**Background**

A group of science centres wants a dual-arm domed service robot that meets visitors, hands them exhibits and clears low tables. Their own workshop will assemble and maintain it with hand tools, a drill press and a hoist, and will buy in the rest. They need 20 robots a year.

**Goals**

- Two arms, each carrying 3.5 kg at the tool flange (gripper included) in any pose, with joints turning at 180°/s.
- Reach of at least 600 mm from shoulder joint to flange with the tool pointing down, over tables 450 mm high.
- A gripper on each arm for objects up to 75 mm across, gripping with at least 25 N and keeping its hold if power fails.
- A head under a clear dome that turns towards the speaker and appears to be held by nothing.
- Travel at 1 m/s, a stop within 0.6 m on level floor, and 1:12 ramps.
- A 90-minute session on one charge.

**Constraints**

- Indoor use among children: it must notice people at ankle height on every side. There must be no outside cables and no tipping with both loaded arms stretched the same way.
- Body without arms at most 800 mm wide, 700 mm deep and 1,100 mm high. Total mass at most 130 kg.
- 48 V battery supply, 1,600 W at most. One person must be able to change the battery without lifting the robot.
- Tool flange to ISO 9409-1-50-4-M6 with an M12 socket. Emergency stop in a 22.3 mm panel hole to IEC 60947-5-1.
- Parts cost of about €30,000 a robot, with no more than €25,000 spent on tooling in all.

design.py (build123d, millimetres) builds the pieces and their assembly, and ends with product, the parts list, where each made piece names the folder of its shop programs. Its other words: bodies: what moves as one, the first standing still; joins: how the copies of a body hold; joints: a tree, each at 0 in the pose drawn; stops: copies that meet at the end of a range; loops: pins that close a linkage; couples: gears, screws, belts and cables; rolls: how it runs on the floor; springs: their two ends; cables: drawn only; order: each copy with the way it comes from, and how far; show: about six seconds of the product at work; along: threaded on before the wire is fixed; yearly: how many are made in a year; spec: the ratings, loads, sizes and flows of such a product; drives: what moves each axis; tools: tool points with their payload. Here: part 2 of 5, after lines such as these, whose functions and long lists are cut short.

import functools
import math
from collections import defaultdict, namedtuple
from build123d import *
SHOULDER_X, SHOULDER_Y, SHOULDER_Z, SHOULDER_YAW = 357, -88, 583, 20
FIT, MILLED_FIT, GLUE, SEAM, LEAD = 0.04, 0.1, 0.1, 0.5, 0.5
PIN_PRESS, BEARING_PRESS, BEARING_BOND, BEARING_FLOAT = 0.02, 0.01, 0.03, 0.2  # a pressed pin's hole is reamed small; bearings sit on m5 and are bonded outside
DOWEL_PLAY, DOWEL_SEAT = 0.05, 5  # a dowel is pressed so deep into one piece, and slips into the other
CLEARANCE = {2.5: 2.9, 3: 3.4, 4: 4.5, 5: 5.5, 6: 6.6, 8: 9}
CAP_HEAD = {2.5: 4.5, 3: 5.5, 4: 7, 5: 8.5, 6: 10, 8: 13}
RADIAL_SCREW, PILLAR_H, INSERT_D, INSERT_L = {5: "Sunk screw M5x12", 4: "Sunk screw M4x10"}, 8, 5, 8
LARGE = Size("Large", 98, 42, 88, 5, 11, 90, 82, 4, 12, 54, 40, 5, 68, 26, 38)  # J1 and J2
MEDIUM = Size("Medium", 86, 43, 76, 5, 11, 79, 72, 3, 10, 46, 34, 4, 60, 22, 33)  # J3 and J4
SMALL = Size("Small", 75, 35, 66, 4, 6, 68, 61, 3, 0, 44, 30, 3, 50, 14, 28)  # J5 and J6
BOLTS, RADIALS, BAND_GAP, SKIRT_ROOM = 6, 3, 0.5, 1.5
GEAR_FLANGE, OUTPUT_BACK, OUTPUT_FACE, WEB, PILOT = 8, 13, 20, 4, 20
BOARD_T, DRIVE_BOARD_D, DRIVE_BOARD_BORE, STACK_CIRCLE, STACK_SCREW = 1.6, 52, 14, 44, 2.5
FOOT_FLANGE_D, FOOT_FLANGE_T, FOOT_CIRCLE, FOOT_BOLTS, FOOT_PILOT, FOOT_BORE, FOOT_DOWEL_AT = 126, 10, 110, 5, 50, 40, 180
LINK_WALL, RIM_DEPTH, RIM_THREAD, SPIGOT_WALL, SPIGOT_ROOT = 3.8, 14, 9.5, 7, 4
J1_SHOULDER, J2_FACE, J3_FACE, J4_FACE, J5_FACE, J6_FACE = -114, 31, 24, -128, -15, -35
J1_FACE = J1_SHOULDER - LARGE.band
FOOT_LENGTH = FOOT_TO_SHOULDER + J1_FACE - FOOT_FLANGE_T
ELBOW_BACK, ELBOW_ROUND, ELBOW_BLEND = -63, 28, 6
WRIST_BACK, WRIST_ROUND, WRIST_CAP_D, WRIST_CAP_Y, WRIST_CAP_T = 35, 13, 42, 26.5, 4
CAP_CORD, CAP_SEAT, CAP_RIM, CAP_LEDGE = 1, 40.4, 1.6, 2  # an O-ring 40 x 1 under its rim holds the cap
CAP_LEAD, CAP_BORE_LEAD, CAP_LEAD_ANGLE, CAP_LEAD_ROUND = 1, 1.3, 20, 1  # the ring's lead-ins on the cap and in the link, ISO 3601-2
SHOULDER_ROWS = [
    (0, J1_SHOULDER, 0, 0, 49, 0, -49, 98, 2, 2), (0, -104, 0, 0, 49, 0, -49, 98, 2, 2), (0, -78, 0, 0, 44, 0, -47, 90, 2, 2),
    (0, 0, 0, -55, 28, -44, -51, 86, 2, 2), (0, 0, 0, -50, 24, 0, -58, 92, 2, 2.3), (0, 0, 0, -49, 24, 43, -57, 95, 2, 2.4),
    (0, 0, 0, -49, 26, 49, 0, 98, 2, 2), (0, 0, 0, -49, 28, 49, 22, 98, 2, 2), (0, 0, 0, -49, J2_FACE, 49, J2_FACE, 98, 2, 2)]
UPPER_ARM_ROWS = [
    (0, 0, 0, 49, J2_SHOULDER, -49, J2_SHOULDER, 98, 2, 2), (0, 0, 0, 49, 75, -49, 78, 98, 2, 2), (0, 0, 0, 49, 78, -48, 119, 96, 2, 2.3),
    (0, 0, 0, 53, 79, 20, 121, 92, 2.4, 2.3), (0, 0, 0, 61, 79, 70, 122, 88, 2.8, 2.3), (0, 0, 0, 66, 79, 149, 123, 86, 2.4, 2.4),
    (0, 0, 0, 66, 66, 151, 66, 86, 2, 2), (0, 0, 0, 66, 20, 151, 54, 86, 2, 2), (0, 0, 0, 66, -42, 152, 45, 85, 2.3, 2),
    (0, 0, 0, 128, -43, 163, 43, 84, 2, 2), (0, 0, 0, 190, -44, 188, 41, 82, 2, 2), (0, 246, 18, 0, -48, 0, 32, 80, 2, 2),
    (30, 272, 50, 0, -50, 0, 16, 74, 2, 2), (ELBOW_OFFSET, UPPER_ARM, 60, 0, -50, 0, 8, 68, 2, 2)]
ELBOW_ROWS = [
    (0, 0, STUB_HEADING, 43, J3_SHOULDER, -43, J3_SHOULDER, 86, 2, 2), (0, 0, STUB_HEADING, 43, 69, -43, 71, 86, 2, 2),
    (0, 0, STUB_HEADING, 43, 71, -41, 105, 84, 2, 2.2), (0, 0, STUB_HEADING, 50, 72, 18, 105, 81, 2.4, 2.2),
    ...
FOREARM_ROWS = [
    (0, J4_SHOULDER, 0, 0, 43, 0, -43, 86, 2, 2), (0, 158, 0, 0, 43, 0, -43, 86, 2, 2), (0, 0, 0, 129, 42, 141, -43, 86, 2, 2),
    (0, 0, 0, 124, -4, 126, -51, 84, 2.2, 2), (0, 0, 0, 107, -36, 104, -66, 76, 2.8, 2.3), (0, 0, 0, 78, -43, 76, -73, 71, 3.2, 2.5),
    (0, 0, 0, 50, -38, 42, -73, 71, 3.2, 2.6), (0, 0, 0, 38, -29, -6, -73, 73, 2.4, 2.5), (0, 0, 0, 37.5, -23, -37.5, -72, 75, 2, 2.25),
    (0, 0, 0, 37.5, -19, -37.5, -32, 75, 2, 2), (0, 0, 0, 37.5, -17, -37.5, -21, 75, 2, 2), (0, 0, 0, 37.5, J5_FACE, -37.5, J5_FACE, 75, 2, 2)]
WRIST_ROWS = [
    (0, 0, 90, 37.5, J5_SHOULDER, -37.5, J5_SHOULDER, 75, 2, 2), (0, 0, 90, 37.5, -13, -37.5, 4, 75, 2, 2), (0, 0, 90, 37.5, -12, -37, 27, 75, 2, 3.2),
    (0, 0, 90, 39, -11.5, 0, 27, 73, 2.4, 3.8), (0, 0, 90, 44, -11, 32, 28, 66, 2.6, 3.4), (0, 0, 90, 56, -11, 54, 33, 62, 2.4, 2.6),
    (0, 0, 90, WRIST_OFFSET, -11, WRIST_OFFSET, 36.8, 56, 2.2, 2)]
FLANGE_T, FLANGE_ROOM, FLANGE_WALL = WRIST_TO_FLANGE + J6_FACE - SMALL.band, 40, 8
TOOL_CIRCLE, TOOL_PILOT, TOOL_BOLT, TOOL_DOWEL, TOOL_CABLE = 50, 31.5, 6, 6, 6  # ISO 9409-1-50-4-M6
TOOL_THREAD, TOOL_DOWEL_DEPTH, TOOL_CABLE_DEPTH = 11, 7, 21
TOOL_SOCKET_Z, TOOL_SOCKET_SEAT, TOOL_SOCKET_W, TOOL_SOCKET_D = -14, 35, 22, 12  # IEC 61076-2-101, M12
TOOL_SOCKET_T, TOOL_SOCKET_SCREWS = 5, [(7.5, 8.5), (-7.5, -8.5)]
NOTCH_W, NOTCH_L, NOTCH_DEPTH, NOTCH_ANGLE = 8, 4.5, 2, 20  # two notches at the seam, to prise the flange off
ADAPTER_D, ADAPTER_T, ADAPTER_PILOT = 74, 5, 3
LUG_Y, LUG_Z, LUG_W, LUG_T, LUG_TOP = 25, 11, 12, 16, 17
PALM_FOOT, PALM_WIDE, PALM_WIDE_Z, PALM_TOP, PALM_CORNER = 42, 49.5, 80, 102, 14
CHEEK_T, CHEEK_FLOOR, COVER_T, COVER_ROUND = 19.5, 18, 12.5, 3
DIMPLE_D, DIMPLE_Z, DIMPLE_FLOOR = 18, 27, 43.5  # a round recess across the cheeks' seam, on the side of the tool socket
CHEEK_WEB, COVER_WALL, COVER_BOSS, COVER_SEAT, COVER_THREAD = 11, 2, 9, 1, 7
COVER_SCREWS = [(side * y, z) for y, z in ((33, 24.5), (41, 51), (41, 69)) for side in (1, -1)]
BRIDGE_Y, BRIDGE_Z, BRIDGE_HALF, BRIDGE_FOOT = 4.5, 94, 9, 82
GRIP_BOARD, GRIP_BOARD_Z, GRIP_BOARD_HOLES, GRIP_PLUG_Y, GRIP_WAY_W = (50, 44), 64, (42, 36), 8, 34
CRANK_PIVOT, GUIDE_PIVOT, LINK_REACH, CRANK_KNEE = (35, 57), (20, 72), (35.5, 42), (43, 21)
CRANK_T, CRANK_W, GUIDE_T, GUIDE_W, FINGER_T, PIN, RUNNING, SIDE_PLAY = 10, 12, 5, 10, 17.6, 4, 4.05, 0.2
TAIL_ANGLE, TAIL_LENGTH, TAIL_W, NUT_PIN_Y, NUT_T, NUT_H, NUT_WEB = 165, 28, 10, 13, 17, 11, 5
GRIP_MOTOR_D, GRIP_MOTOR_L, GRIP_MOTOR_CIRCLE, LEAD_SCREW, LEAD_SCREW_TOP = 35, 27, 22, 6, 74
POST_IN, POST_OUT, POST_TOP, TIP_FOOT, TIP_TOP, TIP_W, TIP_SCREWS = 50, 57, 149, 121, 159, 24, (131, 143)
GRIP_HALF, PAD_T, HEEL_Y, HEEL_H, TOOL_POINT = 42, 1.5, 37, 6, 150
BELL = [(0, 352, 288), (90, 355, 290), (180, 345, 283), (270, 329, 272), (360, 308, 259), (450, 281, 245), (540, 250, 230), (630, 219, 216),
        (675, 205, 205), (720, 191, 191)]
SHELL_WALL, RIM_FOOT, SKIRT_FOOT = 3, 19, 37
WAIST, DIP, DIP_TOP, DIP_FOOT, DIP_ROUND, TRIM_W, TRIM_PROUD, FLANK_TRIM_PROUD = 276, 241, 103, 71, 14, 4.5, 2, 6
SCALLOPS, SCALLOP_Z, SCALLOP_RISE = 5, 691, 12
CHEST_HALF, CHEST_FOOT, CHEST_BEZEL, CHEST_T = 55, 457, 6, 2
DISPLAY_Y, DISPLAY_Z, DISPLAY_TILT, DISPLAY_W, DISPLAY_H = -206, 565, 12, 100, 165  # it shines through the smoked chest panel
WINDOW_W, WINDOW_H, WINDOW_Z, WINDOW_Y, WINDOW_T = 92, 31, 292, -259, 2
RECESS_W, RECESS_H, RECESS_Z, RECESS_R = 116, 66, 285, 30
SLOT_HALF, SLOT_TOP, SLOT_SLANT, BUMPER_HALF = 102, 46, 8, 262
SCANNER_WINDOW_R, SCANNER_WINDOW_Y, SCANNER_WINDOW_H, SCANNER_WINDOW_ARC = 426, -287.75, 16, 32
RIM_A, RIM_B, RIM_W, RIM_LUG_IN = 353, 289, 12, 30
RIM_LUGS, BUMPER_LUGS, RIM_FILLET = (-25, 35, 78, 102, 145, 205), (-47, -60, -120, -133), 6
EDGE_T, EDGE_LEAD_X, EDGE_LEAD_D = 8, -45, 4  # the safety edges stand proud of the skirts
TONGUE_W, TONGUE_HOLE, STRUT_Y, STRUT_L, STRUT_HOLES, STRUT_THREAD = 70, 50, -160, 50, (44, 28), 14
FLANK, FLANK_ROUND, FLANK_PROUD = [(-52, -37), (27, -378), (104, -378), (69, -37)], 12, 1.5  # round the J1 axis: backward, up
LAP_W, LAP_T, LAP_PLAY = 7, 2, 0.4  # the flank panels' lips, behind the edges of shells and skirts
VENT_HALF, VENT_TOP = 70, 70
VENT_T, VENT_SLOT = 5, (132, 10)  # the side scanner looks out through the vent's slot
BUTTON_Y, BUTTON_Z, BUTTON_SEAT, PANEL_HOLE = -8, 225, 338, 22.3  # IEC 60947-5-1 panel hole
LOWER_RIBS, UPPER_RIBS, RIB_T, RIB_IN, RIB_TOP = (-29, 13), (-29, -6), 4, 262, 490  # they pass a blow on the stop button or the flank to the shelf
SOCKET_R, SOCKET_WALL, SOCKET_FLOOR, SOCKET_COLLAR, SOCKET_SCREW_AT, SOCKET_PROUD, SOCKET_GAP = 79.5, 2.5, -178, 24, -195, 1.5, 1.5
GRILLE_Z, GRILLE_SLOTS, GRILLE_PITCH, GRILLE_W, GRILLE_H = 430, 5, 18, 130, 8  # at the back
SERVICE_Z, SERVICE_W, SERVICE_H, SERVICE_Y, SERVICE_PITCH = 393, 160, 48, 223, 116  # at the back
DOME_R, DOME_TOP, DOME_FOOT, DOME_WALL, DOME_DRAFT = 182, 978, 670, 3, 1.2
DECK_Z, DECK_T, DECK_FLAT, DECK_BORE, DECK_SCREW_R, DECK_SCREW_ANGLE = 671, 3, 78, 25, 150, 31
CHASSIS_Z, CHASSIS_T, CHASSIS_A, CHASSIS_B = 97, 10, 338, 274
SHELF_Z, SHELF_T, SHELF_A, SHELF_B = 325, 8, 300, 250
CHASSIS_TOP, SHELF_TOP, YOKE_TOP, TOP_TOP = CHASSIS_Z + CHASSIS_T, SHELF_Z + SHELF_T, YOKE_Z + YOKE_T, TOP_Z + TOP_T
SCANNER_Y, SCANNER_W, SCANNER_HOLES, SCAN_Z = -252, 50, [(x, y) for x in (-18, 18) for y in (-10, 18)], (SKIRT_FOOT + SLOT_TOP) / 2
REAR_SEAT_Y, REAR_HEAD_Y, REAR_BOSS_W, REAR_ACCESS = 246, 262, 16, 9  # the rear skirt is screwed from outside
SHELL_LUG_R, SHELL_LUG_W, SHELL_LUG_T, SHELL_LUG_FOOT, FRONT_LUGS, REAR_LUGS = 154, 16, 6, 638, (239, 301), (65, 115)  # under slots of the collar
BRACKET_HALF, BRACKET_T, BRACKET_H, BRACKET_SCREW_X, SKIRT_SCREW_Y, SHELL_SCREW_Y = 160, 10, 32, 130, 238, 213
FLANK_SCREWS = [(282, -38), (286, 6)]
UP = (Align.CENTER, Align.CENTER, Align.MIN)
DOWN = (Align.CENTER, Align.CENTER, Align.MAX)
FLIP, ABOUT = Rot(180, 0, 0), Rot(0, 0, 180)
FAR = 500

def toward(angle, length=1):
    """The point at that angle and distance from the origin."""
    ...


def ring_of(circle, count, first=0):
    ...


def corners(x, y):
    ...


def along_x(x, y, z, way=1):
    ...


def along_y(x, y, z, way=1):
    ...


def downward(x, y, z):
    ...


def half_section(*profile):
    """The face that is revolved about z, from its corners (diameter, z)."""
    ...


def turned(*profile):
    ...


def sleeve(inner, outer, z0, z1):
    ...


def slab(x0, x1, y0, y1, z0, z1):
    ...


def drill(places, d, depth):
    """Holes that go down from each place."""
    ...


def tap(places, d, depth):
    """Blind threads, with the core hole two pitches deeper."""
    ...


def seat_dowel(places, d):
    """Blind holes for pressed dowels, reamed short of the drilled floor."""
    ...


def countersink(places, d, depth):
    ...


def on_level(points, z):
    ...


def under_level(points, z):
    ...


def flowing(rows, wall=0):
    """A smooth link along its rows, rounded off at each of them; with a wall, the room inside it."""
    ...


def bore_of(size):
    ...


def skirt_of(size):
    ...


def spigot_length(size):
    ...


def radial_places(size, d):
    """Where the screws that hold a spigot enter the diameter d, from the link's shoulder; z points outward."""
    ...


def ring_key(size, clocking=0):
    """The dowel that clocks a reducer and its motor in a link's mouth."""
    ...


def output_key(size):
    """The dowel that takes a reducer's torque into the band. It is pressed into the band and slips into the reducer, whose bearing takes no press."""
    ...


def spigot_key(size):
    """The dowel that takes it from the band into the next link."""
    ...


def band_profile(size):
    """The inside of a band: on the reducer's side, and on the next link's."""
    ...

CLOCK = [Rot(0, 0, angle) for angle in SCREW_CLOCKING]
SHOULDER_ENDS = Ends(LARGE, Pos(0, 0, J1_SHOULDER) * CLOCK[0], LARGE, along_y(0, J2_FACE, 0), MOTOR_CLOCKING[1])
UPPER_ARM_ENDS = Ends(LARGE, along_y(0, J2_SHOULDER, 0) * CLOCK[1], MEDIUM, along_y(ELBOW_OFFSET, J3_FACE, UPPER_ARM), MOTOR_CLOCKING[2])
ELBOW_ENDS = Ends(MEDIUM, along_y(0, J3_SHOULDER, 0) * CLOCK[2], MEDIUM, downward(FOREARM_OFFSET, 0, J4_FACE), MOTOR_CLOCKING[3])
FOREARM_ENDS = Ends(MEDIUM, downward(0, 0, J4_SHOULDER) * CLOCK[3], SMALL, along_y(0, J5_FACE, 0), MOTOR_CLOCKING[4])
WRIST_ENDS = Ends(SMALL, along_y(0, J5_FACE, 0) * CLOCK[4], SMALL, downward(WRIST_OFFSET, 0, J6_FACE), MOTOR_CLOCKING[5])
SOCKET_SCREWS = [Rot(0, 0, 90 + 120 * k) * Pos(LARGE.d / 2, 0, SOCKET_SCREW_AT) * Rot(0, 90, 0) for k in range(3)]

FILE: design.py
FOOT_KEYS = [Pos(*ring_key(LARGE)), downward(*ring_key(LARGE), -FOOT_LENGTH)]


def foot_profile():
    bore, end = bore_of(LARGE), -FOOT_LENGTH
    return [(bore + 2 * LEAD, 0), (bore, -LEAD), (bore, end + LEAD), (bore + 2 * LEAD, end)]


def make_foot():
    with BuildPart() as part:
        revolve(half_section((LARGE.d, 0), *foot_profile(), (LARGE.d, -FOOT_LENGTH)))
        tap(on_level(ring_of(LARGE.circle, BOLTS), 0) + under_level(ring_of(LARGE.circle, BOLTS), -FOOT_LENGTH), LARGE.bolt, RIM_THREAD)
        seat_dowel(FOOT_KEYS, LARGE.bolt)
        tap([Pos(0, 0, -J1_FACE) * place for place in SOCKET_SCREWS], 4, 8)
    return part.part


def foot_flange_profile():
    """Its outside: toward the pad, and toward the foot."""
    pad, foot, t = FOOT_PILOT - FIT, bore_of(LARGE) - FIT, FOOT_FLANGE_T
    return ([(pad - 2 * LEAD, -4), (pad, LEAD - 4), (pad, 0), (FOOT_FLANGE_D - 2 * LEAD, 0), (FOOT_FLANGE_D, LEAD)],
            [(FOOT_FLANGE_D, t - LEAD), (FOOT_FLANGE_D - 2 * LEAD, t), (foot, t), (foot, t + 4 - LEAD), (foot - 2 * LEAD, t + 4)])


FOOT_SCREWS, FOOT_DOWEL, FOOT_SINK = ring_of(FOOT_CIRCLE, FOOT_BOLTS), toward(FOOT_DOWEL_AT, FOOT_CIRCLE / 2), 6


def make_foot_flange():
    pad_side, foot_side = foot_flange_profile()
    with BuildPart() as part:
        revolve(half_section((FOOT_BORE, -4), *pad_side, *foot_side, (FOOT_BORE, FOOT_FLANGE_T + 4)))
        drill(under_level(ring_of(LARGE.circle, BOLTS), 0), CLEARANCE[LARGE.bolt], FOOT_FLANGE_T)
        drill(under_level(ring_of(LARGE.circle, BOLTS), 0), CAP_HEAD[LARGE.bolt] + 1, FOOT_SINK)
        drill(under_level(FOOT_SCREWS, 0), 5, FOOT_FLANGE_T)
        drill(under_level([FOOT_DOWEL], 0), 5 - PIN_PRESS, FOOT_FLANGE_T)
        drill(under_level([ring_key(LARGE)], 0), LARGE.bolt + DOWEL_PLAY, FOOT_FLANGE_T)
    return part.part


def barrel(d, back, corner):
    """A joint's barrel: square at z = 0, rounded at its back."""
    with BuildPart() as part:
        Cylinder(d / 2, back, align=DOWN)
        fillet(part.edges().sort_by(Axis.Z)[0], corner)
    return part.part


def rim_of(size):
    """The thick rim behind a link's mouth, which takes the reducer's screws."""
    return turned((0, 1), (size.d + 7, 1), (size.d + 7, -RIM_DEPTH), (size.d - 1, -RIM_DEPTH - 5), (size.d - 6, -RIM_DEPTH - 5), (size.d - 11, -RIM_DEPTH - 2),
                  (bore_of(size), 1 - RIM_DEPTH), (0, 1 - RIM_DEPTH))


def root_of(size):
    """The thick root that ties a spigot to the link's wall."""
    return turned((0, -1), (size.d + 7, -1), (size.d + 7, SPIGOT_ROOT + 1), (size.d - 1, SPIGOT_ROOT + 6), (size.d - 6, SPIGOT_ROOT + 6), (size.d - 11, SPIGOT_ROOT + 3),
                  (size.spigot - 2 * SPIGOT_WALL, SPIGOT_ROOT), (0, SPIGOT_ROOT))


def spigot_of(size):
    d, length = size.spigot - MILLED_FIT, spigot_length(size)
    return turned((0, 2), (d, 2), (d, LEAD - length), (d - 2 * LEAD, -length), (0, -length))


def spigot_bore(size):
    return size.spigot - 2 * SPIGOT_WALL - 1


def link_room(room, ends):
    """What the core leaves empty: the link's room, less its rim and root, and the way through its spigot."""
    size = ends.spigot_size
    return room - ends.mouth * rim_of(ends.mouth_size) - ends.spigot * root_of(size) + ends.spigot * sleeve(0, spigot_bore(size), -spigot_length(size) - 1, SPIGOT_ROOT + 2)


def machine_mouth(ends):
    size, place, bore = ends.mouth_size, ends.mouth, bore_of(ends.mouth_size)
    add(place * turned((0, 1), (bore + 2 * LEAD + 2, 1), (bore, -LEAD), (bore, -RIM_DEPTH), (0, -RIM_DEPTH)), mode=Mode.SUBTRACT)
    tap([place * Pos(x, y) for x, y in ring_of(size.circle, BOLTS)], size.bolt, RIM_THREAD)
    seat_dowel([place * Pos(*ring_key(size, ends.clocking))], size.bolt)


def spigot_key_place(size):
    """From the link's shoulder; z points out of the spigot's end."""
    return downward(*spigot_key(size), -spigot_length(size))


def link(skin, room, ends):
    size, hollow = ends.spigot_size, link_room(room, ends)
    with BuildPart() as part:
        add(skin)
        add(ends.spigot * spigot_of(size))
        add(hollow, mode=Mode.SUBTRACT)
        machine_mouth(ends)
        seat_dowel([ends.spigot * spigot_key_place(size)], size.bolt)
        drill([ends.spigot * place for place in radial_places(size, size.spigot)], size.radial, SPIGOT_WALL + 2)
    return part.part


@functools.cache
def upper_arm_body(wall=0):
    tube, head = flowing(UPPER_ARM_ROWS, wall), UPPER_ARM_ENDS.mouth * barrel(MEDIUM.d - 2 * wall, J3_FACE - ELBOW_BACK - wall, ELBOW_ROUND - wall)
    with BuildPart() as part:
        add(tube)
        add(head)
        if not wall:
            fillet(new_edges(tube, head, combined=part.part), ELBOW_BLEND)
    return part.part


@functools.cache
def wrist_body(wall=0):
    head = WRIST_ENDS.mouth * barrel(SMALL.d - 2 * wall, WRIST_BACK - J6_FACE - wall, WRIST_ROUND - wall)
    with BuildPart() as part:
        add(flowing(WRIST_ROWS, wall))
        add(head)
    return part.part


def wrist_room():
    """The wrist's room, less its rim, the web that bears on the J5 reducer and the boss under the cap."""
    depth = WRIST_CAP_T + CAP_LEDGE
    boss = along_y(0, WRIST_CAP_Y, 0) * turned((0, 4), (WRIST_CAP_D + 22, 4), (WRIST_CAP_D + 3, -depth), (0, -depth))
    return wrist_body(LINK_WALL) - WRIST_ENDS.mouth * rim_of(SMALL) - WRIST_ENDS.spigot * sleeve(0, SMALL.d - 2, -1, OUTPUT_FACE + WEB) - boss


def make_shoulder_link():
    return link(flowing(SHOULDER_ROWS), flowing(SHOULDER_ROWS, LINK_WALL), SHOULDER_ENDS)


def make_upper_arm():
    return link(upper_arm_body(), upper_arm_body(LINK_WALL), UPPER_ARM_ENDS)


def make_elbow_link():
    return link(flowing(ELBOW_ROWS), flowing(ELBOW_ROWS, LINK_WALL), ELBOW_ENDS)


def make_forearm():
    return link(flowing(FOREARM_ROWS), flowing(FOREARM_ROWS, LINK_WALL), FOREARM_ENDS)


def lead_flare(length):
    """What a lead-in of that length for the cap's O-ring adds to a diameter."""
    return 2 * length * math.tan(math.radians(CAP_LEAD_ANGLE))


def round_lead(part, z):
    """Rounds the edge between a lead-in and its seat."""
    fillet(part.edges().filter_by(GeomType.CIRCLE).filter_by_position(Axis.Z, z - 0.1, z + 0.1), CAP_LEAD_ROUND)


def wrist_cap_bore():
    """The cap's seat in the link; its lead-in runs out through the skin."""
    with BuildPart() as part:
        revolve(half_section((0, -WRIST_CAP_T), (WRIST_CAP_D, -WRIST_CAP_T), (WRIST_CAP_D, -CAP_BORE_LEAD), (WRIST_CAP_D + lead_flare(CAP_BORE_LEAD + 2), 2), (0, 2)))
        round_lead(part, -CAP_BORE_LEAD)
    return part.part


def make_wrist_link():
    skin, room, seat, web = wrist_body(), wrist_room(), WRIST_ENDS.spigot, OUTPUT_FACE + WEB
    cap_bore = along_y(0, WRIST_CAP_Y, 0) * wrist_cap_bore()
    with BuildPart() as part:
        add(skin)
        add(room, mode=Mode.SUBTRACT)
        machine_mouth(WRIST_ENDS)
        add(seat * turned((0, 0), (skirt_of(SMALL) + 2 * LEAD + 2 * BAND_GAP, 0), *band_profile(SMALL)[0][1:-1], (PILOT, web + 1), (0, web + 1)), mode=Mode.SUBTRACT)
        drill([seat * Pos(x, y, web + 1) for x, y in ring_of(SMALL.out_circle, BOLTS)], CLEARANCE[SMALL.out_bolt], WEB + 2)
        drill([seat * Pos(*output_key(SMALL), web + 1)], SMALL.out_bolt - PIN_PRESS, WEB + 2)
        add(cap_bore, mode=Mode.SUBTRACT)
        drill([along_y(0, WRIST_CAP_Y, 0)], WRIST_CAP_D - 4, WRIST_CAP_Y - J5_FACE - web - 1)
    return part.part


def wrist_cap_profile():
    d = WRIST_CAP_D - 2 * MILLED_FIT
    return [(CAP_SEAT - lead_flare(CAP_LEAD), -WRIST_CAP_T), (CAP_SEAT, CAP_LEAD - WRIST_CAP_T), (CAP_SEAT, -CAP_RIM), (d, -CAP_RIM), (d, -0.5), (d - 1, 0)]


def make_wrist_cap():
    with BuildPart() as part:
        revolve(half_section((0, -WRIST_CAP_T), *wrist_cap_profile(), (0, 0)))
        round_lead(part, CAP_LEAD - WRIST_CAP_T)
    return part.part


TOOL_SCREWS = ring_of(TOOL_CIRCLE, 4, 45)
TOOL_DOWEL_AT, TOOL_CABLE_AT = (TOOL_CIRCLE / 2, 0), (-TOOL_CIRCLE / 2 + 3, 0)
TOOL_SOCKET = along_y(0, TOOL_SOCKET_SEAT, TOOL_SOCKET_Z)
FLANGE_SHOULDER = Pos(0, 0, -FLANGE_T) * CLOCK[5]
FLANGE_SCREWS = [FLANGE_SHOULDER * place for place in radial_places(SMALL, SMALL.spigot)]


def flange_profile():
    """The tool flange's outside from the spigot's end, and its inside from there."""
    end, d = -FLANGE_T - spigot_length(SMALL), SMALL.spigot - FIT
    return ([(d - 2 * LEAD, end), (d, end + LEAD), (d, -FLANGE_T), (SMALL.d - 0.8, -FLANGE_T), (SMALL.d, 0.4 - FLANGE_T), (SMALL.d, -0.4), (SMALL.d - 0.8, 0)],
            [(FLANGE_ROOM, end), (FLANGE_ROOM, -FLANGE_WALL), (TOOL_PILOT, -FLANGE_WALL), (TOOL_PILOT, -LEAD), (TOOL_PILOT + 2 * LEAD, 0)])


def notch_outlines():
    with BuildSketch() as sketch:
        with PolarLocations(SMALL.d / 2 - NOTCH_DEPTH, 2, NOTCH_ANGLE):
            RectangleRounded(NOTCH_W, NOTCH_W, NOTCH_DEPTH, align=(Align.MIN, Align.CENTER))
    return Pos(0, 0, -FLANGE_T) * sketch.sketch

def make_tool_flange():
    (outside, inside), notches = flange_profile(), notch_outlines()
    with BuildPart() as part:
        revolve(half_section(*outside, *inside[::-1]))
        tap(on_level(TOOL_SCREWS, 0), TOOL_BOLT, TOOL_THREAD)
        drill(on_level([TOOL_DOWEL_AT], 0), TOOL_DOWEL, TOOL_DOWEL_DEPTH)
        drill(on_level([TOOL_DOWEL_AT], 0), TOOL_DOWEL - 0.2, TOOL_DOWEL_DEPTH + 1)
        drill(on_level([TOOL_CABLE_AT], 0), TOOL_CABLE, TOOL_CABLE_DEPTH)
        drill(FLANGE_SCREWS, SMALL.radial, 15)
        add(slab(-SMALL.d, SMALL.d, TOOL_SOCKET_SEAT, SMALL.d, -FLANGE_T - 1, 1), mode=Mode.SUBTRACT)
        drill([TOOL_SOCKET], TOOL_SOCKET_D + MILLED_FIT, 18)
        tap([TOOL_SOCKET * place for place in on_level(TOOL_SOCKET_SCREWS, 0)], STACK_SCREW, COVER_THREAD)
        seat_dowel([FLANGE_SHOULDER * spigot_key_place(SMALL)], SMALL.bolt)
        extrude(notches, NOTCH_L, dir=(0, 0, 1), mode=Mode.SUBTRACT)
    return part.part


def make_tool_socket():
    """It is pushed straight in, and two screws hold its flange."""
    with BuildPart() as part:
        with BuildSketch():
            RectangleRounded(TOOL_SOCKET_W, TOOL_SOCKET_W + 2, 2)
        extrude(amount=TOOL_SOCKET_T)
        revolve(half_section((0, -9), (TOOL_SOCKET_D, -9), (TOOL_SOCKET_D, 0), (15, 0), (15, 8), (12.5, 8), (12.5, 15), (11.5, 16), (9, 16), (9, 9), (0, 9)))
        drill(on_level(TOOL_SOCKET_SCREWS, TOOL_SOCKET_T), CLEARANCE[STACK_SCREW], TOOL_SOCKET_T)
        drill(on_level(TOOL_SOCKET_SCREWS, TOOL_SOCKET_T), CAP_HEAD[STACK_SCREW] + 0.5, STACK_SCREW)
    return part.part


# ================================================================ gripper; its flat pieces are drawn as (y, z) and are thick along x
def plus(a, b):
    return a[0] + b[0], a[1] + b[1]


CRANK_END, GUIDE_END = plus(CRANK_PIVOT, LINK_REACH), plus(GUIDE_PIVOT, LINK_REACH)
LINK_LENGTH, OPEN_ANGLE = math.hypot(*LINK_REACH), math.degrees(math.atan2(LINK_REACH[1], LINK_REACH[0]))
SWING = math.degrees(math.acos((LINK_REACH[0] - GRIP_HALF) / LINK_LENGTH)) - OPEN_ANGLE
GUIDE_X, PIN_HOLE = FINGER_T / 2 + SIDE_PLAY, PIN - PIN_PRESS
LINK_ROOM = GUIDE_X + GUIDE_T + SIDE_PLAY
GRIP_MOTOR_SCREWS = ring_of(GRIP_MOTOR_CIRCLE, 2, 90)
GRIP_BOARD_SCREWS = corners(GRIP_BOARD_HOLES[0] / 2, GRIP_BOARD_HOLES[1] / 2)
GRIP_BOARD_BOSSES = [(y, GRIP_BOARD_Z + z) for y, z in GRIP_BOARD_SCREWS]


def nut_height(swing):
    return CRANK_PIVOT[1] - (CRANK_PIVOT[0] - NUT_PIN_Y) * math.tan(math.radians(TAIL_ANGLE + swing))


NUT_Z, NUT_TRAVEL = nut_height(0), nut_height(0) - nut_height(SWING)


def across(points, x, way=1):
    return [along_x(x, y, z, way) for y, z in points]


def adapter_profile():
    pilot = TOOL_PILOT - FIT
    return [(pilot - 2 * LEAD, -ADAPTER_PILOT), (pilot, LEAD - ADAPTER_PILOT), (pilot, 0), (ADAPTER_D, 0), (ADAPTER_D, ADAPTER_T)]


def make_gripper_adapter():
    with BuildPart() as part:
        revolve(half_section((0, -ADAPTER_PILOT), *adapter_profile(), (0, ADAPTER_T)))
        with BuildSketch(Plane.XY.offset(ADAPTER_T)):
            with Locations((0, LUG_Y), (0, -LUG_Y)):
                RectangleRounded(LUG_T, LUG_W, 2)
        extrude(amount=LUG_TOP - ADAPTER_T)
        countersink(on_level(TOOL_SCREWS, ADAPTER_T), TOOL_BOLT, ADAPTER_T)
        countersink(under_level(GRIP_MOTOR_SCREWS, -ADAPTER_PILOT), 3, ADAPTER_T + ADAPTER_PILOT)
        drill(on_level([TOOL_DOWEL_AT], ADAPTER_T), TOOL_DOWEL - PIN_PRESS, ADAPTER_T)
        drill(on_level([TOOL_CABLE_AT], ADAPTER_T), TOOL_CABLE, ADAPTER_T)
        drill(across([(LUG_Y, LUG_Z), (-LUG_Y, LUG_Z)], LUG_T / 2), CLEARANCE[4], LUG_T)
    return part.part


def palm_outline():
    with BuildSketch() as sketch:
        with BuildLine():
            Line((0, ADAPTER_T), (PALM_FOOT, ADAPTER_T))
            TangentArc((PALM_WIDE, PALM_WIDE_Z), (PALM_FOOT, ADAPTER_T), tangent=(0, -1))
            Polyline((PALM_WIDE, PALM_WIDE_Z), (PALM_WIDE, PALM_TOP), (0, PALM_TOP))
            mirror(about=Plane.YZ)
        make_face()
        fillet([v for v in sketch.vertices() if v.Y > PALM_WIDE_Z + 1 and abs(v.X) > 1], PALM_CORNER)
    return sketch.sketch


def cheek_pockets():
    """The cheek's inner pockets, each with its depth: for the cranks and lugs, the nut, the guide links and the motor."""
    edge, nut_top, motor_top = PALM_WIDE + 10, NUT_Z + NUT_H / 2, ADAPTER_T + GRIP_MOTOR_L
    with BuildSketch() as cranks:
        with Locations((0, CRANK_PIVOT[1] - 9)):
            Rectangle(2 * edge, edge + 10, align=(Align.CENTER, Align.MIN))
        with Locations((0, BRIDGE_FOOT)):
            RectangleRounded(2 * BRIDGE_HALF, 40, 3, align=(Align.CENTER, Align.MIN), mode=Mode.SUBTRACT)
    with BuildSketch() as nut:
        with Locations((0, LUG_TOP + 3)):
            RectangleRounded(2 * CRANK_PIVOT[0] - 6, nut_top - LUG_TOP + 4, 4, align=(Align.CENTER, Align.MIN))
    with BuildSketch() as lugs:
        with Locations((0, -5)):
            RectangleRounded(2 * LUG_Y + LUG_W + 6, LUG_TOP + 9, 4, align=(Align.CENTER, Align.MIN))
    with BuildSketch() as guides:
        foot = GUIDE_PIVOT[1] - GUIDE_W / 2 - 2
        Polygon((BRIDGE_HALF + 1, foot), (28, foot), (edge + 8, foot + 34), (edge + 8, PALM_TOP + 10), (BRIDGE_HALF + 1, PALM_TOP + 10), align=None)
        fillet(guides.vertices(), 4)
        mirror(about=Plane.YZ)
    with BuildSketch() as motor:
        with Locations((0, -5)):
            RectangleRounded(GRIP_MOTOR_D + 2, motor_top + 8, 4, align=(Align.CENTER, Align.MIN))
    with BuildSketch() as hollows:
        with Locations((33, 37), (-33, 37)):
            RectangleRounded(17, 13, 4)
    return [(cranks.sketch, CRANK_T / 2 + SIDE_PLAY), (lugs.sketch, LUG_T / 2), (nut.sketch, NUT_T / 2 + 0.1),
            (guides.sketch, LINK_ROOM), (motor.sketch, CHEEK_T + 0.5), (hollows.sketch, CHEEK_FLOOR - 1)]


def board_pockets():
    """The cheek's outer pockets, which the cover closes, each with its floor: the relief under the board, and the hollow that lightens it."""
    with BuildSketch() as hollow:
        with Locations((0, GRIP_BOARD_Z - 1)):
            RectangleRounded(GRIP_WAY_W - 4, GRIP_BOARD_Z - GRIP_MOTOR_L - 4, 4, align=(Align.CENTER, Align.MAX))
            RectangleRounded(GRIP_BOARD[0] + 2, 12, 4, align=(Align.CENTER, Align.MAX))
    with BuildSketch() as relief:
        with Locations((0, GRIP_BOARD_Z)):
            RectangleRounded(GRIP_BOARD[0] + 4, GRIP_BOARD_HOLES[1] - 8, 4)
        with Locations((0, -5)):
            RectangleRounded(GRIP_WAY_W, GRIP_BOARD_Z + GRIP_BOARD[1] / 2 + 7, 4, align=(Align.CENTER, Align.MIN))
    return [(relief.sketch, CHEEK_FLOOR), (hollow.sketch, CHEEK_WEB)]


CHEEK_PINS = [(side * y, z) for y, z in (CRANK_PIVOT, GUIDE_PIVOT) for side in (1, -1)]
CHEEK_SCREWS = [((LUG_Y, LUG_Z), 4, 13, 30), ((BRIDGE_Y, BRIDGE_Z), 3, 8, 16)]  # place, thread, height of the head's seat, length


def recess_place(side):
    return along_y(0, side * DIMPLE_FLOOR, DIMPLE_Z, side)


def cheek(side):
    """The two cheeks differ only in the side that has half of the recess."""
    outline, pockets, outer = palm_outline(), cheek_pockets(), board_pockets()
    with BuildPart() as part:
        extrude(Plane.YZ * outline, CHEEK_T, dir=(1, 0, 0))
        for sketch, depth in pockets:
            extrude(Plane.YZ * sketch, depth, dir=(1, 0, 0), mode=Mode.SUBTRACT)
        for sketch, floor in outer:
            extrude(Plane.YZ.offset(floor) * sketch, CHEEK_T, dir=(1, 0, 0), mode=Mode.SUBTRACT)
        drill(across(CHEEK_PINS, CHEEK_T), RUNNING, CHEEK_T)
        tap(across(COVER_SCREWS, CHEEK_T), 3, COVER_THREAD)
        tap(across(GRIP_BOARD_BOSSES, CHEEK_T), STACK_SCREW, COVER_THREAD)
        for (y, z), d, seat, _ in CHEEK_SCREWS:
            drill(across([(y, z)], CHEEK_T), CLEARANCE[d], CHEEK_T)
            drill(across([(y, z)], CHEEK_T), CAP_HEAD[d] + 1, CHEEK_T - seat)
            drill(across([(-y, z)], CHEEK_T), d, CHEEK_T)
        drill([recess_place(side) * Pos(0, 0, DIMPLE_D)], DIMPLE_D, DIMPLE_D)
    return part.part


def make_gripper_cheek():
    return cheek(1)


def make_gripper_back_cheek():
    return cheek(-1)


def make_gripper_cover():
    """A shell over the board; its foot is open to the cable way."""
    outline = palm_outline()
    with BuildSketch() as room:
        offset(outline, -COVER_WALL)
        with Locations((0, ADAPTER_T)):
            Rectangle(GRIP_WAY_W, 4 * COVER_WALL)
        with Locations(*COVER_SCREWS):
            Circle(COVER_BOSS / 2, mode=Mode.SUBTRACT)
    with BuildPart() as part:
        extrude(outline, COVER_T, dir=(0, 0, 1))
        fillet([e for e in part.edges().group_by(Axis.Z)[-1] if e.center().Y > ADAPTER_T + 1], COVER_ROUND)
        extrude(room.sketch, COVER_T - COVER_WALL, dir=(0, 0, 1), mode=Mode.SUBTRACT)
        drill(on_level(COVER_SCREWS, COVER_T), CLEARANCE[3], COVER_T)
        drill(on_level(COVER_SCREWS, COVER_T), 6.2, COVER_SEAT)
    return part.part


def bar(a, b, width):
    """A round-ended bar from a to b, in the sketch that is open."""
    with Locations(((a[0] + b[0]) / 2, (a[1] + b[1]) / 2)):
        SlotCenterToCenter(math.dist(a, b), width, rotation=math.degrees(math.atan2(b[1] - a[1], b[0] - a[0])))


def crank_outline():
    with BuildSketch() as sketch:
        bar((0, 0), CRANK_KNEE, CRANK_W)
        bar(CRANK_KNEE, LINK_REACH, CRANK_W)
        with Locations(Rot(0, 0, TAIL_ANGLE)):
            RectangleRounded(TAIL_LENGTH, TAIL_W, 1.2, align=(Align.MIN, Align.CENTER))
        fillet(sketch.vertices().sort_by_distance((CRANK_KNEE[0] - 7, CRANK_KNEE[1] + 4))[0], 3)
        with Locations(Rot(0, 0, TAIL_ANGLE) * Pos(TAIL_LENGTH, 0)):
            SlotOverall(2 * (TAIL_LENGTH - CRANK_PIVOT[0] + NUT_PIN_Y + 3), RUNNING, mode=Mode.SUBTRACT)
    return sketch.sketch


def make_crank():
    outline = crank_outline()
    with BuildPart() as part:
        extrude(outline, CRANK_T / 2, both=True)
        drill([Pos(0, 0, CRANK_T)], PIN_HOLE, 2 * CRANK_T)
        drill([Pos(*LINK_REACH, CRANK_T)], RUNNING, 2 * CRANK_T)
    return part.part


def make_guide_link():
    with BuildPart() as part:
        with BuildSketch():
            bar((0, 0), (LINK_LENGTH, 0), GUIDE_W)
        extrude(amount=GUIDE_T)
        drill(on_level([(0, 0), (LINK_LENGTH, 0)], GUIDE_T), PIN_HOLE, GUIDE_T)
    return part.part


def finger_outline():
    with BuildSketch() as sketch:
        bar(CRANK_END, GUIDE_END, CRANK_W)
        Polygon((POST_IN, GUIDE_END[1]), (POST_OUT, GUIDE_END[1]), (POST_OUT, POST_TOP), (POST_IN, POST_TOP), align=None)
        fillet(sketch.vertices().sort_by_distance((POST_OUT, GUIDE_END[1] + CRANK_W / 2))[0], 3)
        fillet(sketch.vertices().sort_by_distance((POST_IN, GUIDE_END[1] + 2))[0], 3)
    return sketch.sketch


FORK = Pos(*CRANK_END) * Rot(0, 0, math.degrees(math.atan2(GUIDE_PIVOT[1] - CRANK_PIVOT[1], GUIDE_PIVOT[0] - CRANK_PIVOT[0])))
FORK_DEPTH, FORK_GAP = 12, CRANK_T + SIDE_PLAY


def make_finger():
    outline, half = finger_outline(), FORK_GAP / 2
    with BuildPart() as part:
        extrude(outline, FINGER_T / 2, both=True)
        add(FORK * slab(-CRANK_W, FORK_DEPTH, -CRANK_W, CRANK_W, -half, half), mode=Mode.SUBTRACT)
        drill(on_level([CRANK_END], FINGER_T), PIN_HOLE, 2 * FINGER_T)
        drill(on_level([GUIDE_END], FINGER_T), RUNNING, 2 * FINGER_T)
        countersink([along_x(POST_OUT, z, 0) for z in TIP_SCREWS], 3, POST_OUT - POST_IN)
    return part.part


TIP_T, TIP_L, NOTCH_FLOOR = POST_IN - GRIP_HALF - PAD_T, TIP_TOP - TIP_FOOT, POST_IN + HEEL_Y - 2 * GRIP_HALF - SEAM


def heel_notch():
    with BuildSketch() as sketch:
        with Locations((SEAM, HEEL_H + SEAM)):
            RectangleRounded(TIP_W / 2 + 4, HEEL_H + 4, 2, align=Align.MAX)
    return sketch.sketch


def make_fingertip():
    """It lies on its back; its heel passes the other fingertip's when the gripper shuts."""
    notch = heel_notch()
    with BuildPart() as part:
        add(slab(-TIP_W / 2, TIP_W / 2, 0, TIP_L, 0, TIP_T))
        add(slab(SEAM, TIP_W / 2, 0, HEEL_H, 0, POST_IN - HEEL_Y))
        extrude(Plane.XY.offset(NOTCH_FLOOR) * notch, TIP_T, mode=Mode.SUBTRACT)
        drill(on_level([(0, z - TIP_FOOT) for z in TIP_SCREWS], TIP_T), 3, TIP_T)
    return part.part


def make_finger_pad():
    with BuildPart() as part:
        with BuildSketch():
            RectangleRounded(TIP_W - 1, TIP_L - HEEL_H - 2, 2)
        extrude(amount=PAD_T)
    return part.part


NUT_L = 2 * NUT_PIN_Y + PIN + 5


def make_drive_nut():
    half = FORK_GAP / 2
    with BuildPart() as part:
        Box(NUT_T, NUT_L, NUT_H)
        for y0 in (NUT_WEB, -NUT_WEB - NUT_L):
            add(slab(-half, half, y0, y0 + NUT_L, -NUT_H, NUT_H), mode=Mode.SUBTRACT)
        drill([Pos(0, 0, NUT_H)], LEAD_SCREW, 2 * NUT_H)
        drill(across([(NUT_PIN_Y, 0), (-NUT_PIN_Y, 0)], NUT_T), PIN_HOLE, 2 * NUT_T)
    return part.part


def make_gripper_board():
    with BuildPart() as part:
        with BuildSketch():
            RectangleRounded(*GRIP_BOARD, 3)
            with Locations(*GRIP_BOARD_SCREWS):
                Circle(CLEARANCE[STACK_SCREW] / 2, mode=Mode.SUBTRACT)
        extrude(amount=BOARD_T)
    return part.part


def make_gripper_motor():
    with BuildPart() as part:
        Cylinder(GRIP_MOTOR_D / 2, GRIP_MOTOR_L, align=UP)
        chamfer(part.edges().sort_by(Axis.Z)[-1], 1)
        drill([Pos(0, 0, GRIP_MOTOR_L)], LEAD_SCREW + 0.1, GRIP_MOTOR_L - 3)
        drill([Pos(0, 0, GRIP_MOTOR_L - 4)], 16.2, GRIP_MOTOR_L - 12)
        drill(under_level(GRIP_MOTOR_SCREWS, 0), 3, 6)
    return part.part


def make_lead_screw():
    top = LEAD_SCREW_TOP - ADAPTER_T
    with BuildPart() as part:
        revolve(half_section((0, 3.5), (LEAD_SCREW, 3.5), (LEAD_SCREW, 8.1), (16, 8.1), (16, GRIP_MOTOR_L - 4.1), (LEAD_SCREW, GRIP_MOTOR_L - 4.1),
                             (LEAD_SCREW, top - 0.7), (LEAD_SCREW - 1.4, top), (0, top)))
    return part.part


# ================================================================ shells; they are drawn where they stand
@functools.cache
def bell(inset=0):
    with BuildPart() as part:
        for z, a, b in BELL:
            with BuildSketch(Plane.XY.offset(z)):
                Ellipse(a - inset, b - inset)
        loft()
    return part.part


def hoop(*loops):
    """A ring whose section has a corner on each of the closed lines of points."""
    lines = [Edge.make_spline(points, periodic=True, parameters=list(range(len(points) + 1))) for points in loops]
    return Solid(Shell([Face.make_surface_from_curves(a, b) for a, b in zip(lines, lines[1:] + lines[:1])]))


def shoulder_plane(side):
    """On the J1 axis where J2 crosses it: z points outward, y upward."""
    out, forward = toward(SHOULDER_YAW)
    return Plane((side * SHOULDER_X, SHOULDER_Y, SHOULDER_Z), x_dir=(forward, side * out, 0), z_dir=(side * out, -forward, 0))


def front_prism(sketch, start=100):
    """What a sketch in (x, z) covers in front of the body."""
    return Solid.extrude(Plane.XZ.offset(start) * sketch.face(), (0, -FAR, 0))


def rear_prism(sketch, start=100):
    return Solid.extrude(Plane.XZ.offset(-start) * sketch.face(), (0, FAR, 0))


def flank_prism(sketch):
    """What a sketch round the J1 axis covers on the left flank."""
    return Solid.extrude(shoulder_plane(1).offset(-200) * sketch.face(), shoulder_plane(1).z_dir * 240)


def both_flanks(sketch):
    left = flank_prism(sketch)
    return [left, left.mirror(Plane.YZ)]


def scallop(angle):
    """The height of the collar's edge at that angle from +x; a crest stands at the back."""
    return SCALLOP_Z + SCALLOP_RISE * toward(SCALLOPS * (angle - 90))[0]


@functools.cache
def above_scallops():
    angles = range(42, 402, 6)
    return hoop(*([(*toward(a, r), z or scallop(a)) for a in angles] for r, z in ((170, None), (230, None), (230, 730), (170, 730))))


def below_waist(rise):
    with BuildSketch() as sketch:
        Polygon((-FAR, -50), (FAR, -50), (FAR, WAIST), (DIP_TOP, WAIST), (DIP_FOOT, DIP), (-DIP_FOOT, DIP), (-DIP_TOP, WAIST), (-FAR, WAIST), align=None)
        fillet([v for v in sketch.vertices() if abs(v.X) < FAR - 1], DIP_ROUND)
        offset(amount=rise)
    return sketch.sketch


def flank_outline(grow=0):
    with BuildSketch() as sketch:
        Polygon(*FLANK, align=None)
        fillet(sketch.vertices().sort_by(Axis.Y)[:2], FLANK_ROUND)
        if grow:
            offset(amount=grow)
    return sketch.sketch


def flank_opening():
    """For the flank panel and the shoulder socket."""
    flank = flank_outline(SEAM)
    with BuildSketch() as sketch:
        add(flank)
        Circle(SOCKET_R + SOCKET_GAP)
    return sketch.sketch


def vent_outline(grow=0):
    """As the J1 axis sees it."""
    (out, forward), edge = toward(SHOULDER_YAW), RIM_A * math.sqrt(1 - (VENT_HALF / RIM_B) ** 2)
    with BuildSketch() as sketch:
        with Locations((forward * (edge - SHOULDER_X) - out * SHOULDER_Y, VENT_TOP - SHOULDER_Z + grow)):
            RectangleRounded(2 * (out * VENT_HALF + grow), VENT_TOP + 20, 11 + grow, align=(Align.CENTER, Align.MAX))
    return sketch.sketch


def chest_outline(half):
    with BuildSketch() as sketch:
        with Locations((0, CHEST_FOOT + CHEST_HALF + FAR / 2)):
            SlotCenterToCenter(FAR, 2 * half, rotation=90)
    return sketch.sketch


def oblong(z, width, height, corner=None):
    with BuildSketch() as sketch:
        with Locations((0, z)):
            RectangleRounded(width, height, corner) if corner else SlotOverall(width, height)
    return sketch.sketch


def recess_outline(grow=0):
    return oblong(RECESS_Z, RECESS_W + 2 * grow, RECESS_H + 2 * grow, RECESS_R + grow)


def slot_outline(grow=0):
    slant = SLOT_SLANT * 2
    with BuildSketch() as sketch:
        Polygon((-SLOT_HALF - slant, 2 * SKIRT_FOOT - SLOT_TOP), (SLOT_HALF + slant, 2 * SKIRT_FOOT - SLOT_TOP), (SLOT_HALF, SLOT_TOP), (-SLOT_HALF, SLOT_TOP), align=None)
        fillet(sketch.vertices().sort_by(Axis.Y)[-2:], 11)
        if grow:
            offset(amount=grow)
    return sketch.sketch


def grille_outlines():
    return [oblong(GRILLE_Z + k * GRILLE_PITCH, GRILLE_W, GRILLE_H) for k in range(GRILLE_SLOTS)]


def service_outline():
    return oblong(SERVICE_Z, SERVICE_W, SERVICE_H)


REAR_SCREWS = [along_y(x, 0, CHASSIS_Z + CHASSIS_T / 2) for x in (BRACKET_SCREW_X, -BRACKET_SCREW_X)]


def rear_screws(y):
    return [Pos(0, y, 0) * place for place in REAR_SCREWS]


def skin(front, z0, z1, cuts, outer=0):
    """The front or rear half of the bell's wall between two heights, less the cuts."""
    half = slab(-FAR, FAR, *((-FAR, -SEAM / 2) if front else (SEAM / 2, FAR)), z0, z1)
    outside, inside = bell(outer), bell(SHELL_WALL)
    with BuildPart() as part:
        add(outside)
        add(half, mode=Mode.INTERSECT)
        add(inside, mode=Mode.SUBTRACT)
        for cut in cuts:
            add(cut, mode=Mode.SUBTRACT)
    return part.part


def above_waist(rise):
    return slab(-FAR + 10, FAR - 10, -FAR + 10, 1, DIP - 20, FAR) - front_prism(below_waist(rise), -2)


def make_front_shell():
    return skin(True, DIP - 10, SCALLOP_Z + 20, [front_prism(below_waist(TRIM_W / 2), -2), above_scallops(), *both_flanks(flank_opening()),
                                                 front_prism(chest_outline(CHEST_HALF + CHEST_BEZEL)), front_prism(recess_outline())])


def make_rear_shell():
    return skin(False, WAIST + TRIM_W / 2, SCALLOP_Z + 20, [above_scallops(), *both_flanks(flank_opening()), *map(rear_prism, [*grille_outlines(), service_outline()])])


def make_front_skirt():
    return skin(True, SKIRT_FOOT + SEAM, WAIST + 10, [above_waist(-TRIM_W / 2), *both_flanks(flank_outline(SEAM)), *both_flanks(vent_outline(SEAM)), front_prism(slot_outline())])


def make_rear_skirt():
    return skin(False, SKIRT_FOOT + SEAM, WAIST - TRIM_W / 2, [*both_flanks(flank_outline(SEAM)), *both_flanks(vent_outline(SEAM)), rear_prism(slot_outline()),
                                                               *(place * sleeve(0, REAR_ACCESS, 0, 50) for place in rear_screws(REAR_SEAT_Y))])


def make_front_trim():
    half = TRIM_W / 2 - GLUE
    return skin(True, DIP - 10, WAIST + 10, [above_waist(half), front_prism(below_waist(-half), -2), *both_flanks(flank_outline(SEAM))], -TRIM_PROUD)


def make_rear_trim():
    half = TRIM_W / 2 - GLUE
    return skin(False, WAIST - half, WAIST + half, both_flanks(flank_outline(SEAM)), -TRIM_PROUD)


def make_flank_trim():
    """The waist trim runs on across the right flank panel."""
    half, prism, outside, inside = TRIM_W / 2 - GLUE, both_flanks(flank_outline())[1], bell(-FLANK_TRIM_PROUD), bell(-FLANK_PROUD - GLUE)
    with BuildPart() as part:
        add(prism & slab(-FAR, 0, -FAR, FAR, WAIST - half, WAIST + half))
        add(outside, mode=Mode.INTERSECT)
        add(inside, mode=Mode.SUBTRACT)
    return part.part


@functools.cache
def flank_panel():
    prism, outside, inside = flank_prism(flank_outline()), bell(-FLANK_PROUD), bell(SHELL_WALL + LAP_T)
    lug = slab(FLANK_SCREWS[0][0] - 10, FAR, FLANK_SCREWS[0][1] - 10, FLANK_SCREWS[1][1] + 10, SHELF_TOP, SHELF_TOP + BRACKET_T)
    top, foot = SHELF_Z - 2 * GLUE, BUTTON_Z - 16
    lower = Polygon((RIB_IN, top), (RIB_IN, top - 12), (BUTTON_SEAT - 8, foot), (RIM_A, foot), (RIM_A, top), align=None)
    upper = Polygon((RIB_IN + 12, SHELF_TOP + 1), (RIM_A, SHELF_TOP + 1), (RIM_A, RIB_TOP), (RIB_IN - 4, RIB_TOP), align=None)
    ribs = [Solid.extrude(Plane.XZ.offset(-y) * rib.face(), (0, RIB_T, 0)) for rib, places in ((lower, LOWER_RIBS), (upper, UPPER_RIBS)) for y in places]
    lip = (flank_prism(flank_outline(LAP_W)) & bell(SHELL_WALL + LAP_PLAY)) - bell(SHELL_WALL + LAP_PLAY + LAP_T)
    with BuildPart() as part:
        add(outside)
        add(prism, mode=Mode.INTERSECT)
        add(inside - lug - ribs, mode=Mode.SUBTRACT)
        add(lip)
        drill([shoulder_plane(1).location], 2 * (SOCKET_R + SOCKET_GAP), 200)
        drill(under_level(FLANK_SCREWS, SHELF_TOP), INSERT_D, BRACKET_T)
    return part.part


BUTTON = along_x(BUTTON_SEAT, BUTTON_Y, BUTTON_Z)


def make_left_flank_panel():
    panel = flank_panel()
    with BuildPart() as part:
        add(panel)
        add(BUTTON * sleeve(0, 36, -8, 0))
        drill([BUTTON * Pos(0, 0, 10)], 31, 10)
        drill([BUTTON], PANEL_HOLE, 20)
        drill([BUTTON * Pos(0, 0, -6)], 33, 10)
    return part.part


def mirrored(piece):
    with BuildPart() as part:
        add(piece.mirror(Plane.YZ))
    return part.part


def make_right_flank_panel():
    return mirrored(flank_panel())


def make_side_vent():
    """Drawn at the left flank; it fills the notch of either."""
    outside, inside, outline = bell(-0.5), bell(VENT_T), oblong(VENT_TOP - 30, 2 * VENT_HALF - 2, 60, 11)
    with BuildPart() as part:
        extrude(Plane.YZ.offset(RIM_A - 30) * outline, 50)
        add(slab(0, FAR, -FAR, FAR, 0, SKIRT_FOOT), mode=Mode.SUBTRACT)
        add(outside, mode=Mode.INTERSECT)
        add(inside, mode=Mode.SUBTRACT)
        with BuildSketch(Plane.YZ.offset(RIM_A - 30)):
            with Locations((0, SCAN_Z + CHASSIS_T)):
                SlotOverall(*VENT_SLOT)
        extrude(amount=50, mode=Mode.SUBTRACT)
    return part.part


def make_scanner_window():
    """A strip that is rolled to the skirt's curve, and bonded behind its slot."""
    with BuildPart() as part:
        revolve(half_section((2 * SCANNER_WINDOW_R, 0), (2 * (SCANNER_WINDOW_R - WINDOW_T), 0), (2 * (SCANNER_WINDOW_R - WINDOW_T), SCANNER_WINDOW_H), (2 * SCANNER_WINDOW_R, SCANNER_WINDOW_H)), revolution_arc=SCANNER_WINDOW_ARC)
    return part.part


DISPLAY = Plane((0, DISPLAY_Y, DISPLAY_Z), x_dir=(1, 0, 0), z_dir=(0, *toward(-DISPLAY_TILT)))


def make_chest_bezel():
    behind = DISPLAY.location * slab(-FAR, FAR, -FAR, FAR, 0, FAR)
    top = slab(-FAR, FAR, -FAR, FAR, DECK_Z - 11, 2 * FAR)
    frame = (front_prism(chest_outline(CHEST_HALF + CHEST_BEZEL - 0.2)) & bell()) - above_scallops() - (bell(SHELL_WALL + 0.3) & top)
    flange = (front_prism(chest_outline(CHEST_HALF + CHEST_BEZEL + 9)) & bell(SHELL_WALL + GLUE)) - top
    recess = front_prism(chest_outline(CHEST_HALF + 0.2)) - bell(CHEST_T + GLUE)
    with BuildPart() as part:
        add([frame, flange])
        add([behind, recess], mode=Mode.SUBTRACT)
        with BuildSketch(DISPLAY):
            RectangleRounded(DISPLAY_W - 10, DISPLAY_H - 10, 4)
        extrude(amount=40, both=True, mode=Mode.SUBTRACT)
    return part.part


def chest_panel_outline():
    """It ends at the collar's edge."""
    chest, (z0, r0, _), (z1, r1, _) = chest_outline(CHEST_HALF), *BELL[-2:]
    radius = lambda z: r0 - CHEST_T / 2 + (r1 - r0) * (z - z0) / (z1 - z0)
    with BuildSketch() as sketch:
        with BuildLine():
            wave = Spline([(toward(angle, radius(scallop(angle)))[0], scallop(angle)) for angle in range(-110, -69, 4)])
            Polyline(wave @ 1, ((wave @ 1).X, 0), ((wave @ 0).X, 0), wave @ 0)
        make_face()
        add(chest, mode=Mode.INTERSECT)
    return sketch.sketch


def make_chest_panel():
    prism, outside, inside = front_prism(chest_panel_outline()), bell(), bell(CHEST_T)
    with BuildPart() as part:
        add(prism)
        add(outside, mode=Mode.INTERSECT)
        add(inside, mode=Mode.SUBTRACT)
    return part.part


def make_window_bezel():
    back = -WINDOW_Y - 7
    plug, flange = front_prism(recess_outline(-0.2), back) & bell(), front_prism(recess_outline(6), back) & bell(SHELL_WALL + GLUE)
    mouth = Plane((0, WINDOW_Y - 9, RECESS_Z), x_dir=(1, 0, 0), z_dir=(0, -toward(7)[0], toward(7)[1])) * oblong(0, RECESS_W - 4, RECESS_H - 4, RECESS_R - 2)
    throat = Plane.XZ.offset(-WINDOW_Y + 1) * oblong(WINDOW_Z, WINDOW_W, WINDOW_H, WINDOW_H / 2 - 0.5)
    seat = Plane.XZ.offset(-WINDOW_Y) * oblong(WINDOW_Z, WINDOW_W + 6 + 2 * GLUE, WINDOW_H + 6 + 2 * GLUE)
    with BuildPart() as part:
        add([plug, flange])
        loft([throat, mouth], mode=Mode.SUBTRACT)
        extrude(mouth, 10, mode=Mode.SUBTRACT)
        extrude(throat, -10, mode=Mode.SUBTRACT)
        extrude(seat, -10, mode=Mode.SUBTRACT)
    return part.part


def make_camera_window():
    with BuildPart() as part:
        with BuildSketch():
            SlotOverall(WINDOW_W + 6, WINDOW_H + 6)
        extrude(amount=WINDOW_T)
    return part.part


def bracket_blank(level, screw_y):
    """Bonded inside a shell; it lies on a plate of the frame."""
    outside, inside = bell(SHELL_WALL + GLUE), bell(2 * SHELL_WALL + 1)
    with BuildPart() as part:
        add(slab(-BRACKET_HALF, BRACKET_HALF, -FAR, 9 - screw_y, level, level + BRACKET_H))
        add(outside, mode=Mode.INTERSECT)
        add(inside & slab(-FAR, FAR, -FAR, 0, level + BRACKET_T, FAR), mode=Mode.SUBTRACT)
        with BuildSketch(Plane.XY.offset(level)):
            with Locations((0, 9 - screw_y)):
                Ellipse(BRACKET_SCREW_X - 14, 30)
        extrude(amount=BRACKET_T, mode=Mode.SUBTRACT)
    return part.part

def shell_bracket(level, screw_y):
    """With holes for inserts: it is screwed from below."""
    blank = bracket_blank(level, screw_y)
    with BuildPart() as part:
        add(blank)
        drill(under_level(both_sides([(BRACKET_SCREW_X, -screw_y)]), level), INSERT_D, BRACKET_T)
    return part.part


def make_shell_bracket():
    return shell_bracket(SHELF_TOP, SHELL_SCREW_Y)


def make_skirt_bracket():
    return shell_bracket(CHASSIS_TOP, SKIRT_SCREW_Y)


def make_rear_skirt_bracket():
    """It lies on the chassis, and its bosses are screwed to the chassis's edge."""
    blank, outside, half = bracket_blank(CHASSIS_TOP, SKIRT_SCREW_Y), bell(SHELL_WALL + GLUE), REAR_BOSS_W / 2
    with BuildPart() as part:
        add(ABOUT * blank)
        add([outside & slab(x - half, x + half, REAR_SEAT_Y, FAR, CHASSIS_Z - 3, CHASSIS_TOP + 1) for x in (BRACKET_SCREW_X, -BRACKET_SCREW_X)])
        drill(rear_screws(RIM_B), CLEARANCE[4], RIM_B - REAR_SEAT_Y)
        drill(rear_screws(RIM_B), REAR_ACCESS, RIM_B - REAR_HEAD_Y)
    return part.part


def make_shell_lug():
    """Bonded inside an upper shell, near its edge, and screwed down on the top plate; it lies along x, from the body's axis."""
    wall, turn, half = bell(SHELL_WALL + 2 * GLUE), Rot(0, 0, -FRONT_LUGS[0]), SHELL_LUG_W / 2
    with BuildPart() as part:
        add([slab(SHELL_LUG_R - half, FAR, -half, half, TOP_TOP, TOP_TOP + SHELL_LUG_T), slab(DOME_R + 12, FAR, -half, half, SHELL_LUG_FOOT, TOP_TOP + 1)])
        add(turn * wall, mode=Mode.INTERSECT)
        drill([Pos(SHELL_LUG_R, 0, TOP_TOP + SHELL_LUG_T)], CLEARANCE[4], SHELL_LUG_T)
    return part.part


def rim_point(angle, inset):
    return toward(angle, RIM_A - inset)[0], toward(angle, RIM_B - inset)[1]


def rim_screws(lugs):
    return under_level([rim_point(angle, RIM_LUG_IN) for angle in lugs], 0)


EDGE_LEAD = along_y(EDGE_LEAD_X, -RIM_B, (RIM_FOOT + SKIRT_FOOT) / 2, -1)


STRUT_SCREWS = corners(STRUT_HOLES[0] / 2, STRUT_HOLES[1] / 2)


def tongue_screws(turn, level):
    return [turn * Pos(0, STRUT_Y) * place for place in under_level(STRUT_SCREWS, level)]


def rim_part(lugs, gap, keep, turn):
    """Its tongue and the safety edge's lead lie at the front, or turned about."""
    tongue_end, root = STRUT_Y + STRUT_L / 2, RIM_W / 2 - RIM_B
    with BuildPart() as part:
        with BuildSketch() as outline:
            Ellipse(RIM_A, RIM_B)
            Ellipse(RIM_A - RIM_W, RIM_B - RIM_W, mode=Mode.SUBTRACT)
            Rectangle(2 * (BUMPER_HALF + gap), FAR, align=(Align.CENTER, Align.MAX), mode=keep)
            for angle in lugs:
                bar(rim_point(angle, RIM_W - 1), rim_point(angle, RIM_LUG_IN), 20)
            with Locations(turn * Pos(0, tongue_end)):
                Rectangle(TONGUE_W, tongue_end - root, align=(Align.CENTER, Align.MAX))
            spots = [*(rim_point(angle, RIM_W) for angle in lugs), (turn * Pos(0, root)).position]
            fillet([corner for spot in spots for corner in outline.vertices().sort_by_distance(spot)[:2]], RIM_FILLET)
        extrude(amount=SKIRT_FOOT - RIM_FOOT)
        drill([turn * downward(0, SCANNER_Y, 0)], TONGUE_HOLE, SKIRT_FOOT - RIM_FOOT)
        countersink(rim_screws(lugs), 5, SKIRT_FOOT - RIM_FOOT)
        countersink(tongue_screws(turn, 0), 6, SKIRT_FOOT - RIM_FOOT)
        drill([Pos(0, 0, -RIM_FOOT) * turn * EDGE_LEAD], EDGE_LEAD_D, 2 * RIM_W)
    return part.part


def make_bottom_rim():
    return rim_part(RIM_LUGS, SEAM, Mode.SUBTRACT, ABOUT)


def make_bumper():
    """It carries the front safety edge."""
    return rim_part(BUMPER_LUGS, 0, Mode.INTERSECT, Location())


STRUT_H = CHASSIS_Z - SKIRT_FOOT


def make_bumper_strut():
    with BuildPart() as part:
        Box(TONGUE_W, STRUT_L, STRUT_H, align=UP)
        tap(on_level(STRUT_SCREWS, STRUT_H), 8, STRUT_THREAD)
        tap(under_level(STRUT_SCREWS, 0), 6, STRUT_THREAD)
    return part.part


def edge_part(gap, keep):
    """A hollow rubber profile with a contact strip inside, which closes under a light push."""
    with BuildPart() as part:
        with BuildSketch():
            Ellipse(RIM_A + EDGE_T, RIM_B + EDGE_T)
            Ellipse(RIM_A + GLUE, RIM_B + GLUE, mode=Mode.SUBTRACT)
            Rectangle(2 * (BUMPER_HALF + gap), FAR, align=(Align.CENTER, Align.MAX), mode=keep)
        extrude(amount=SKIRT_FOOT - RIM_FOOT)
    return part.part


def make_safety_edge():
    return edge_part(0, Mode.INTERSECT)


def make_long_safety_edge():
    """It runs round the rear and both flanks, as far as the bumper."""
    return edge_part(SEAM, Mode.SUBTRACT)
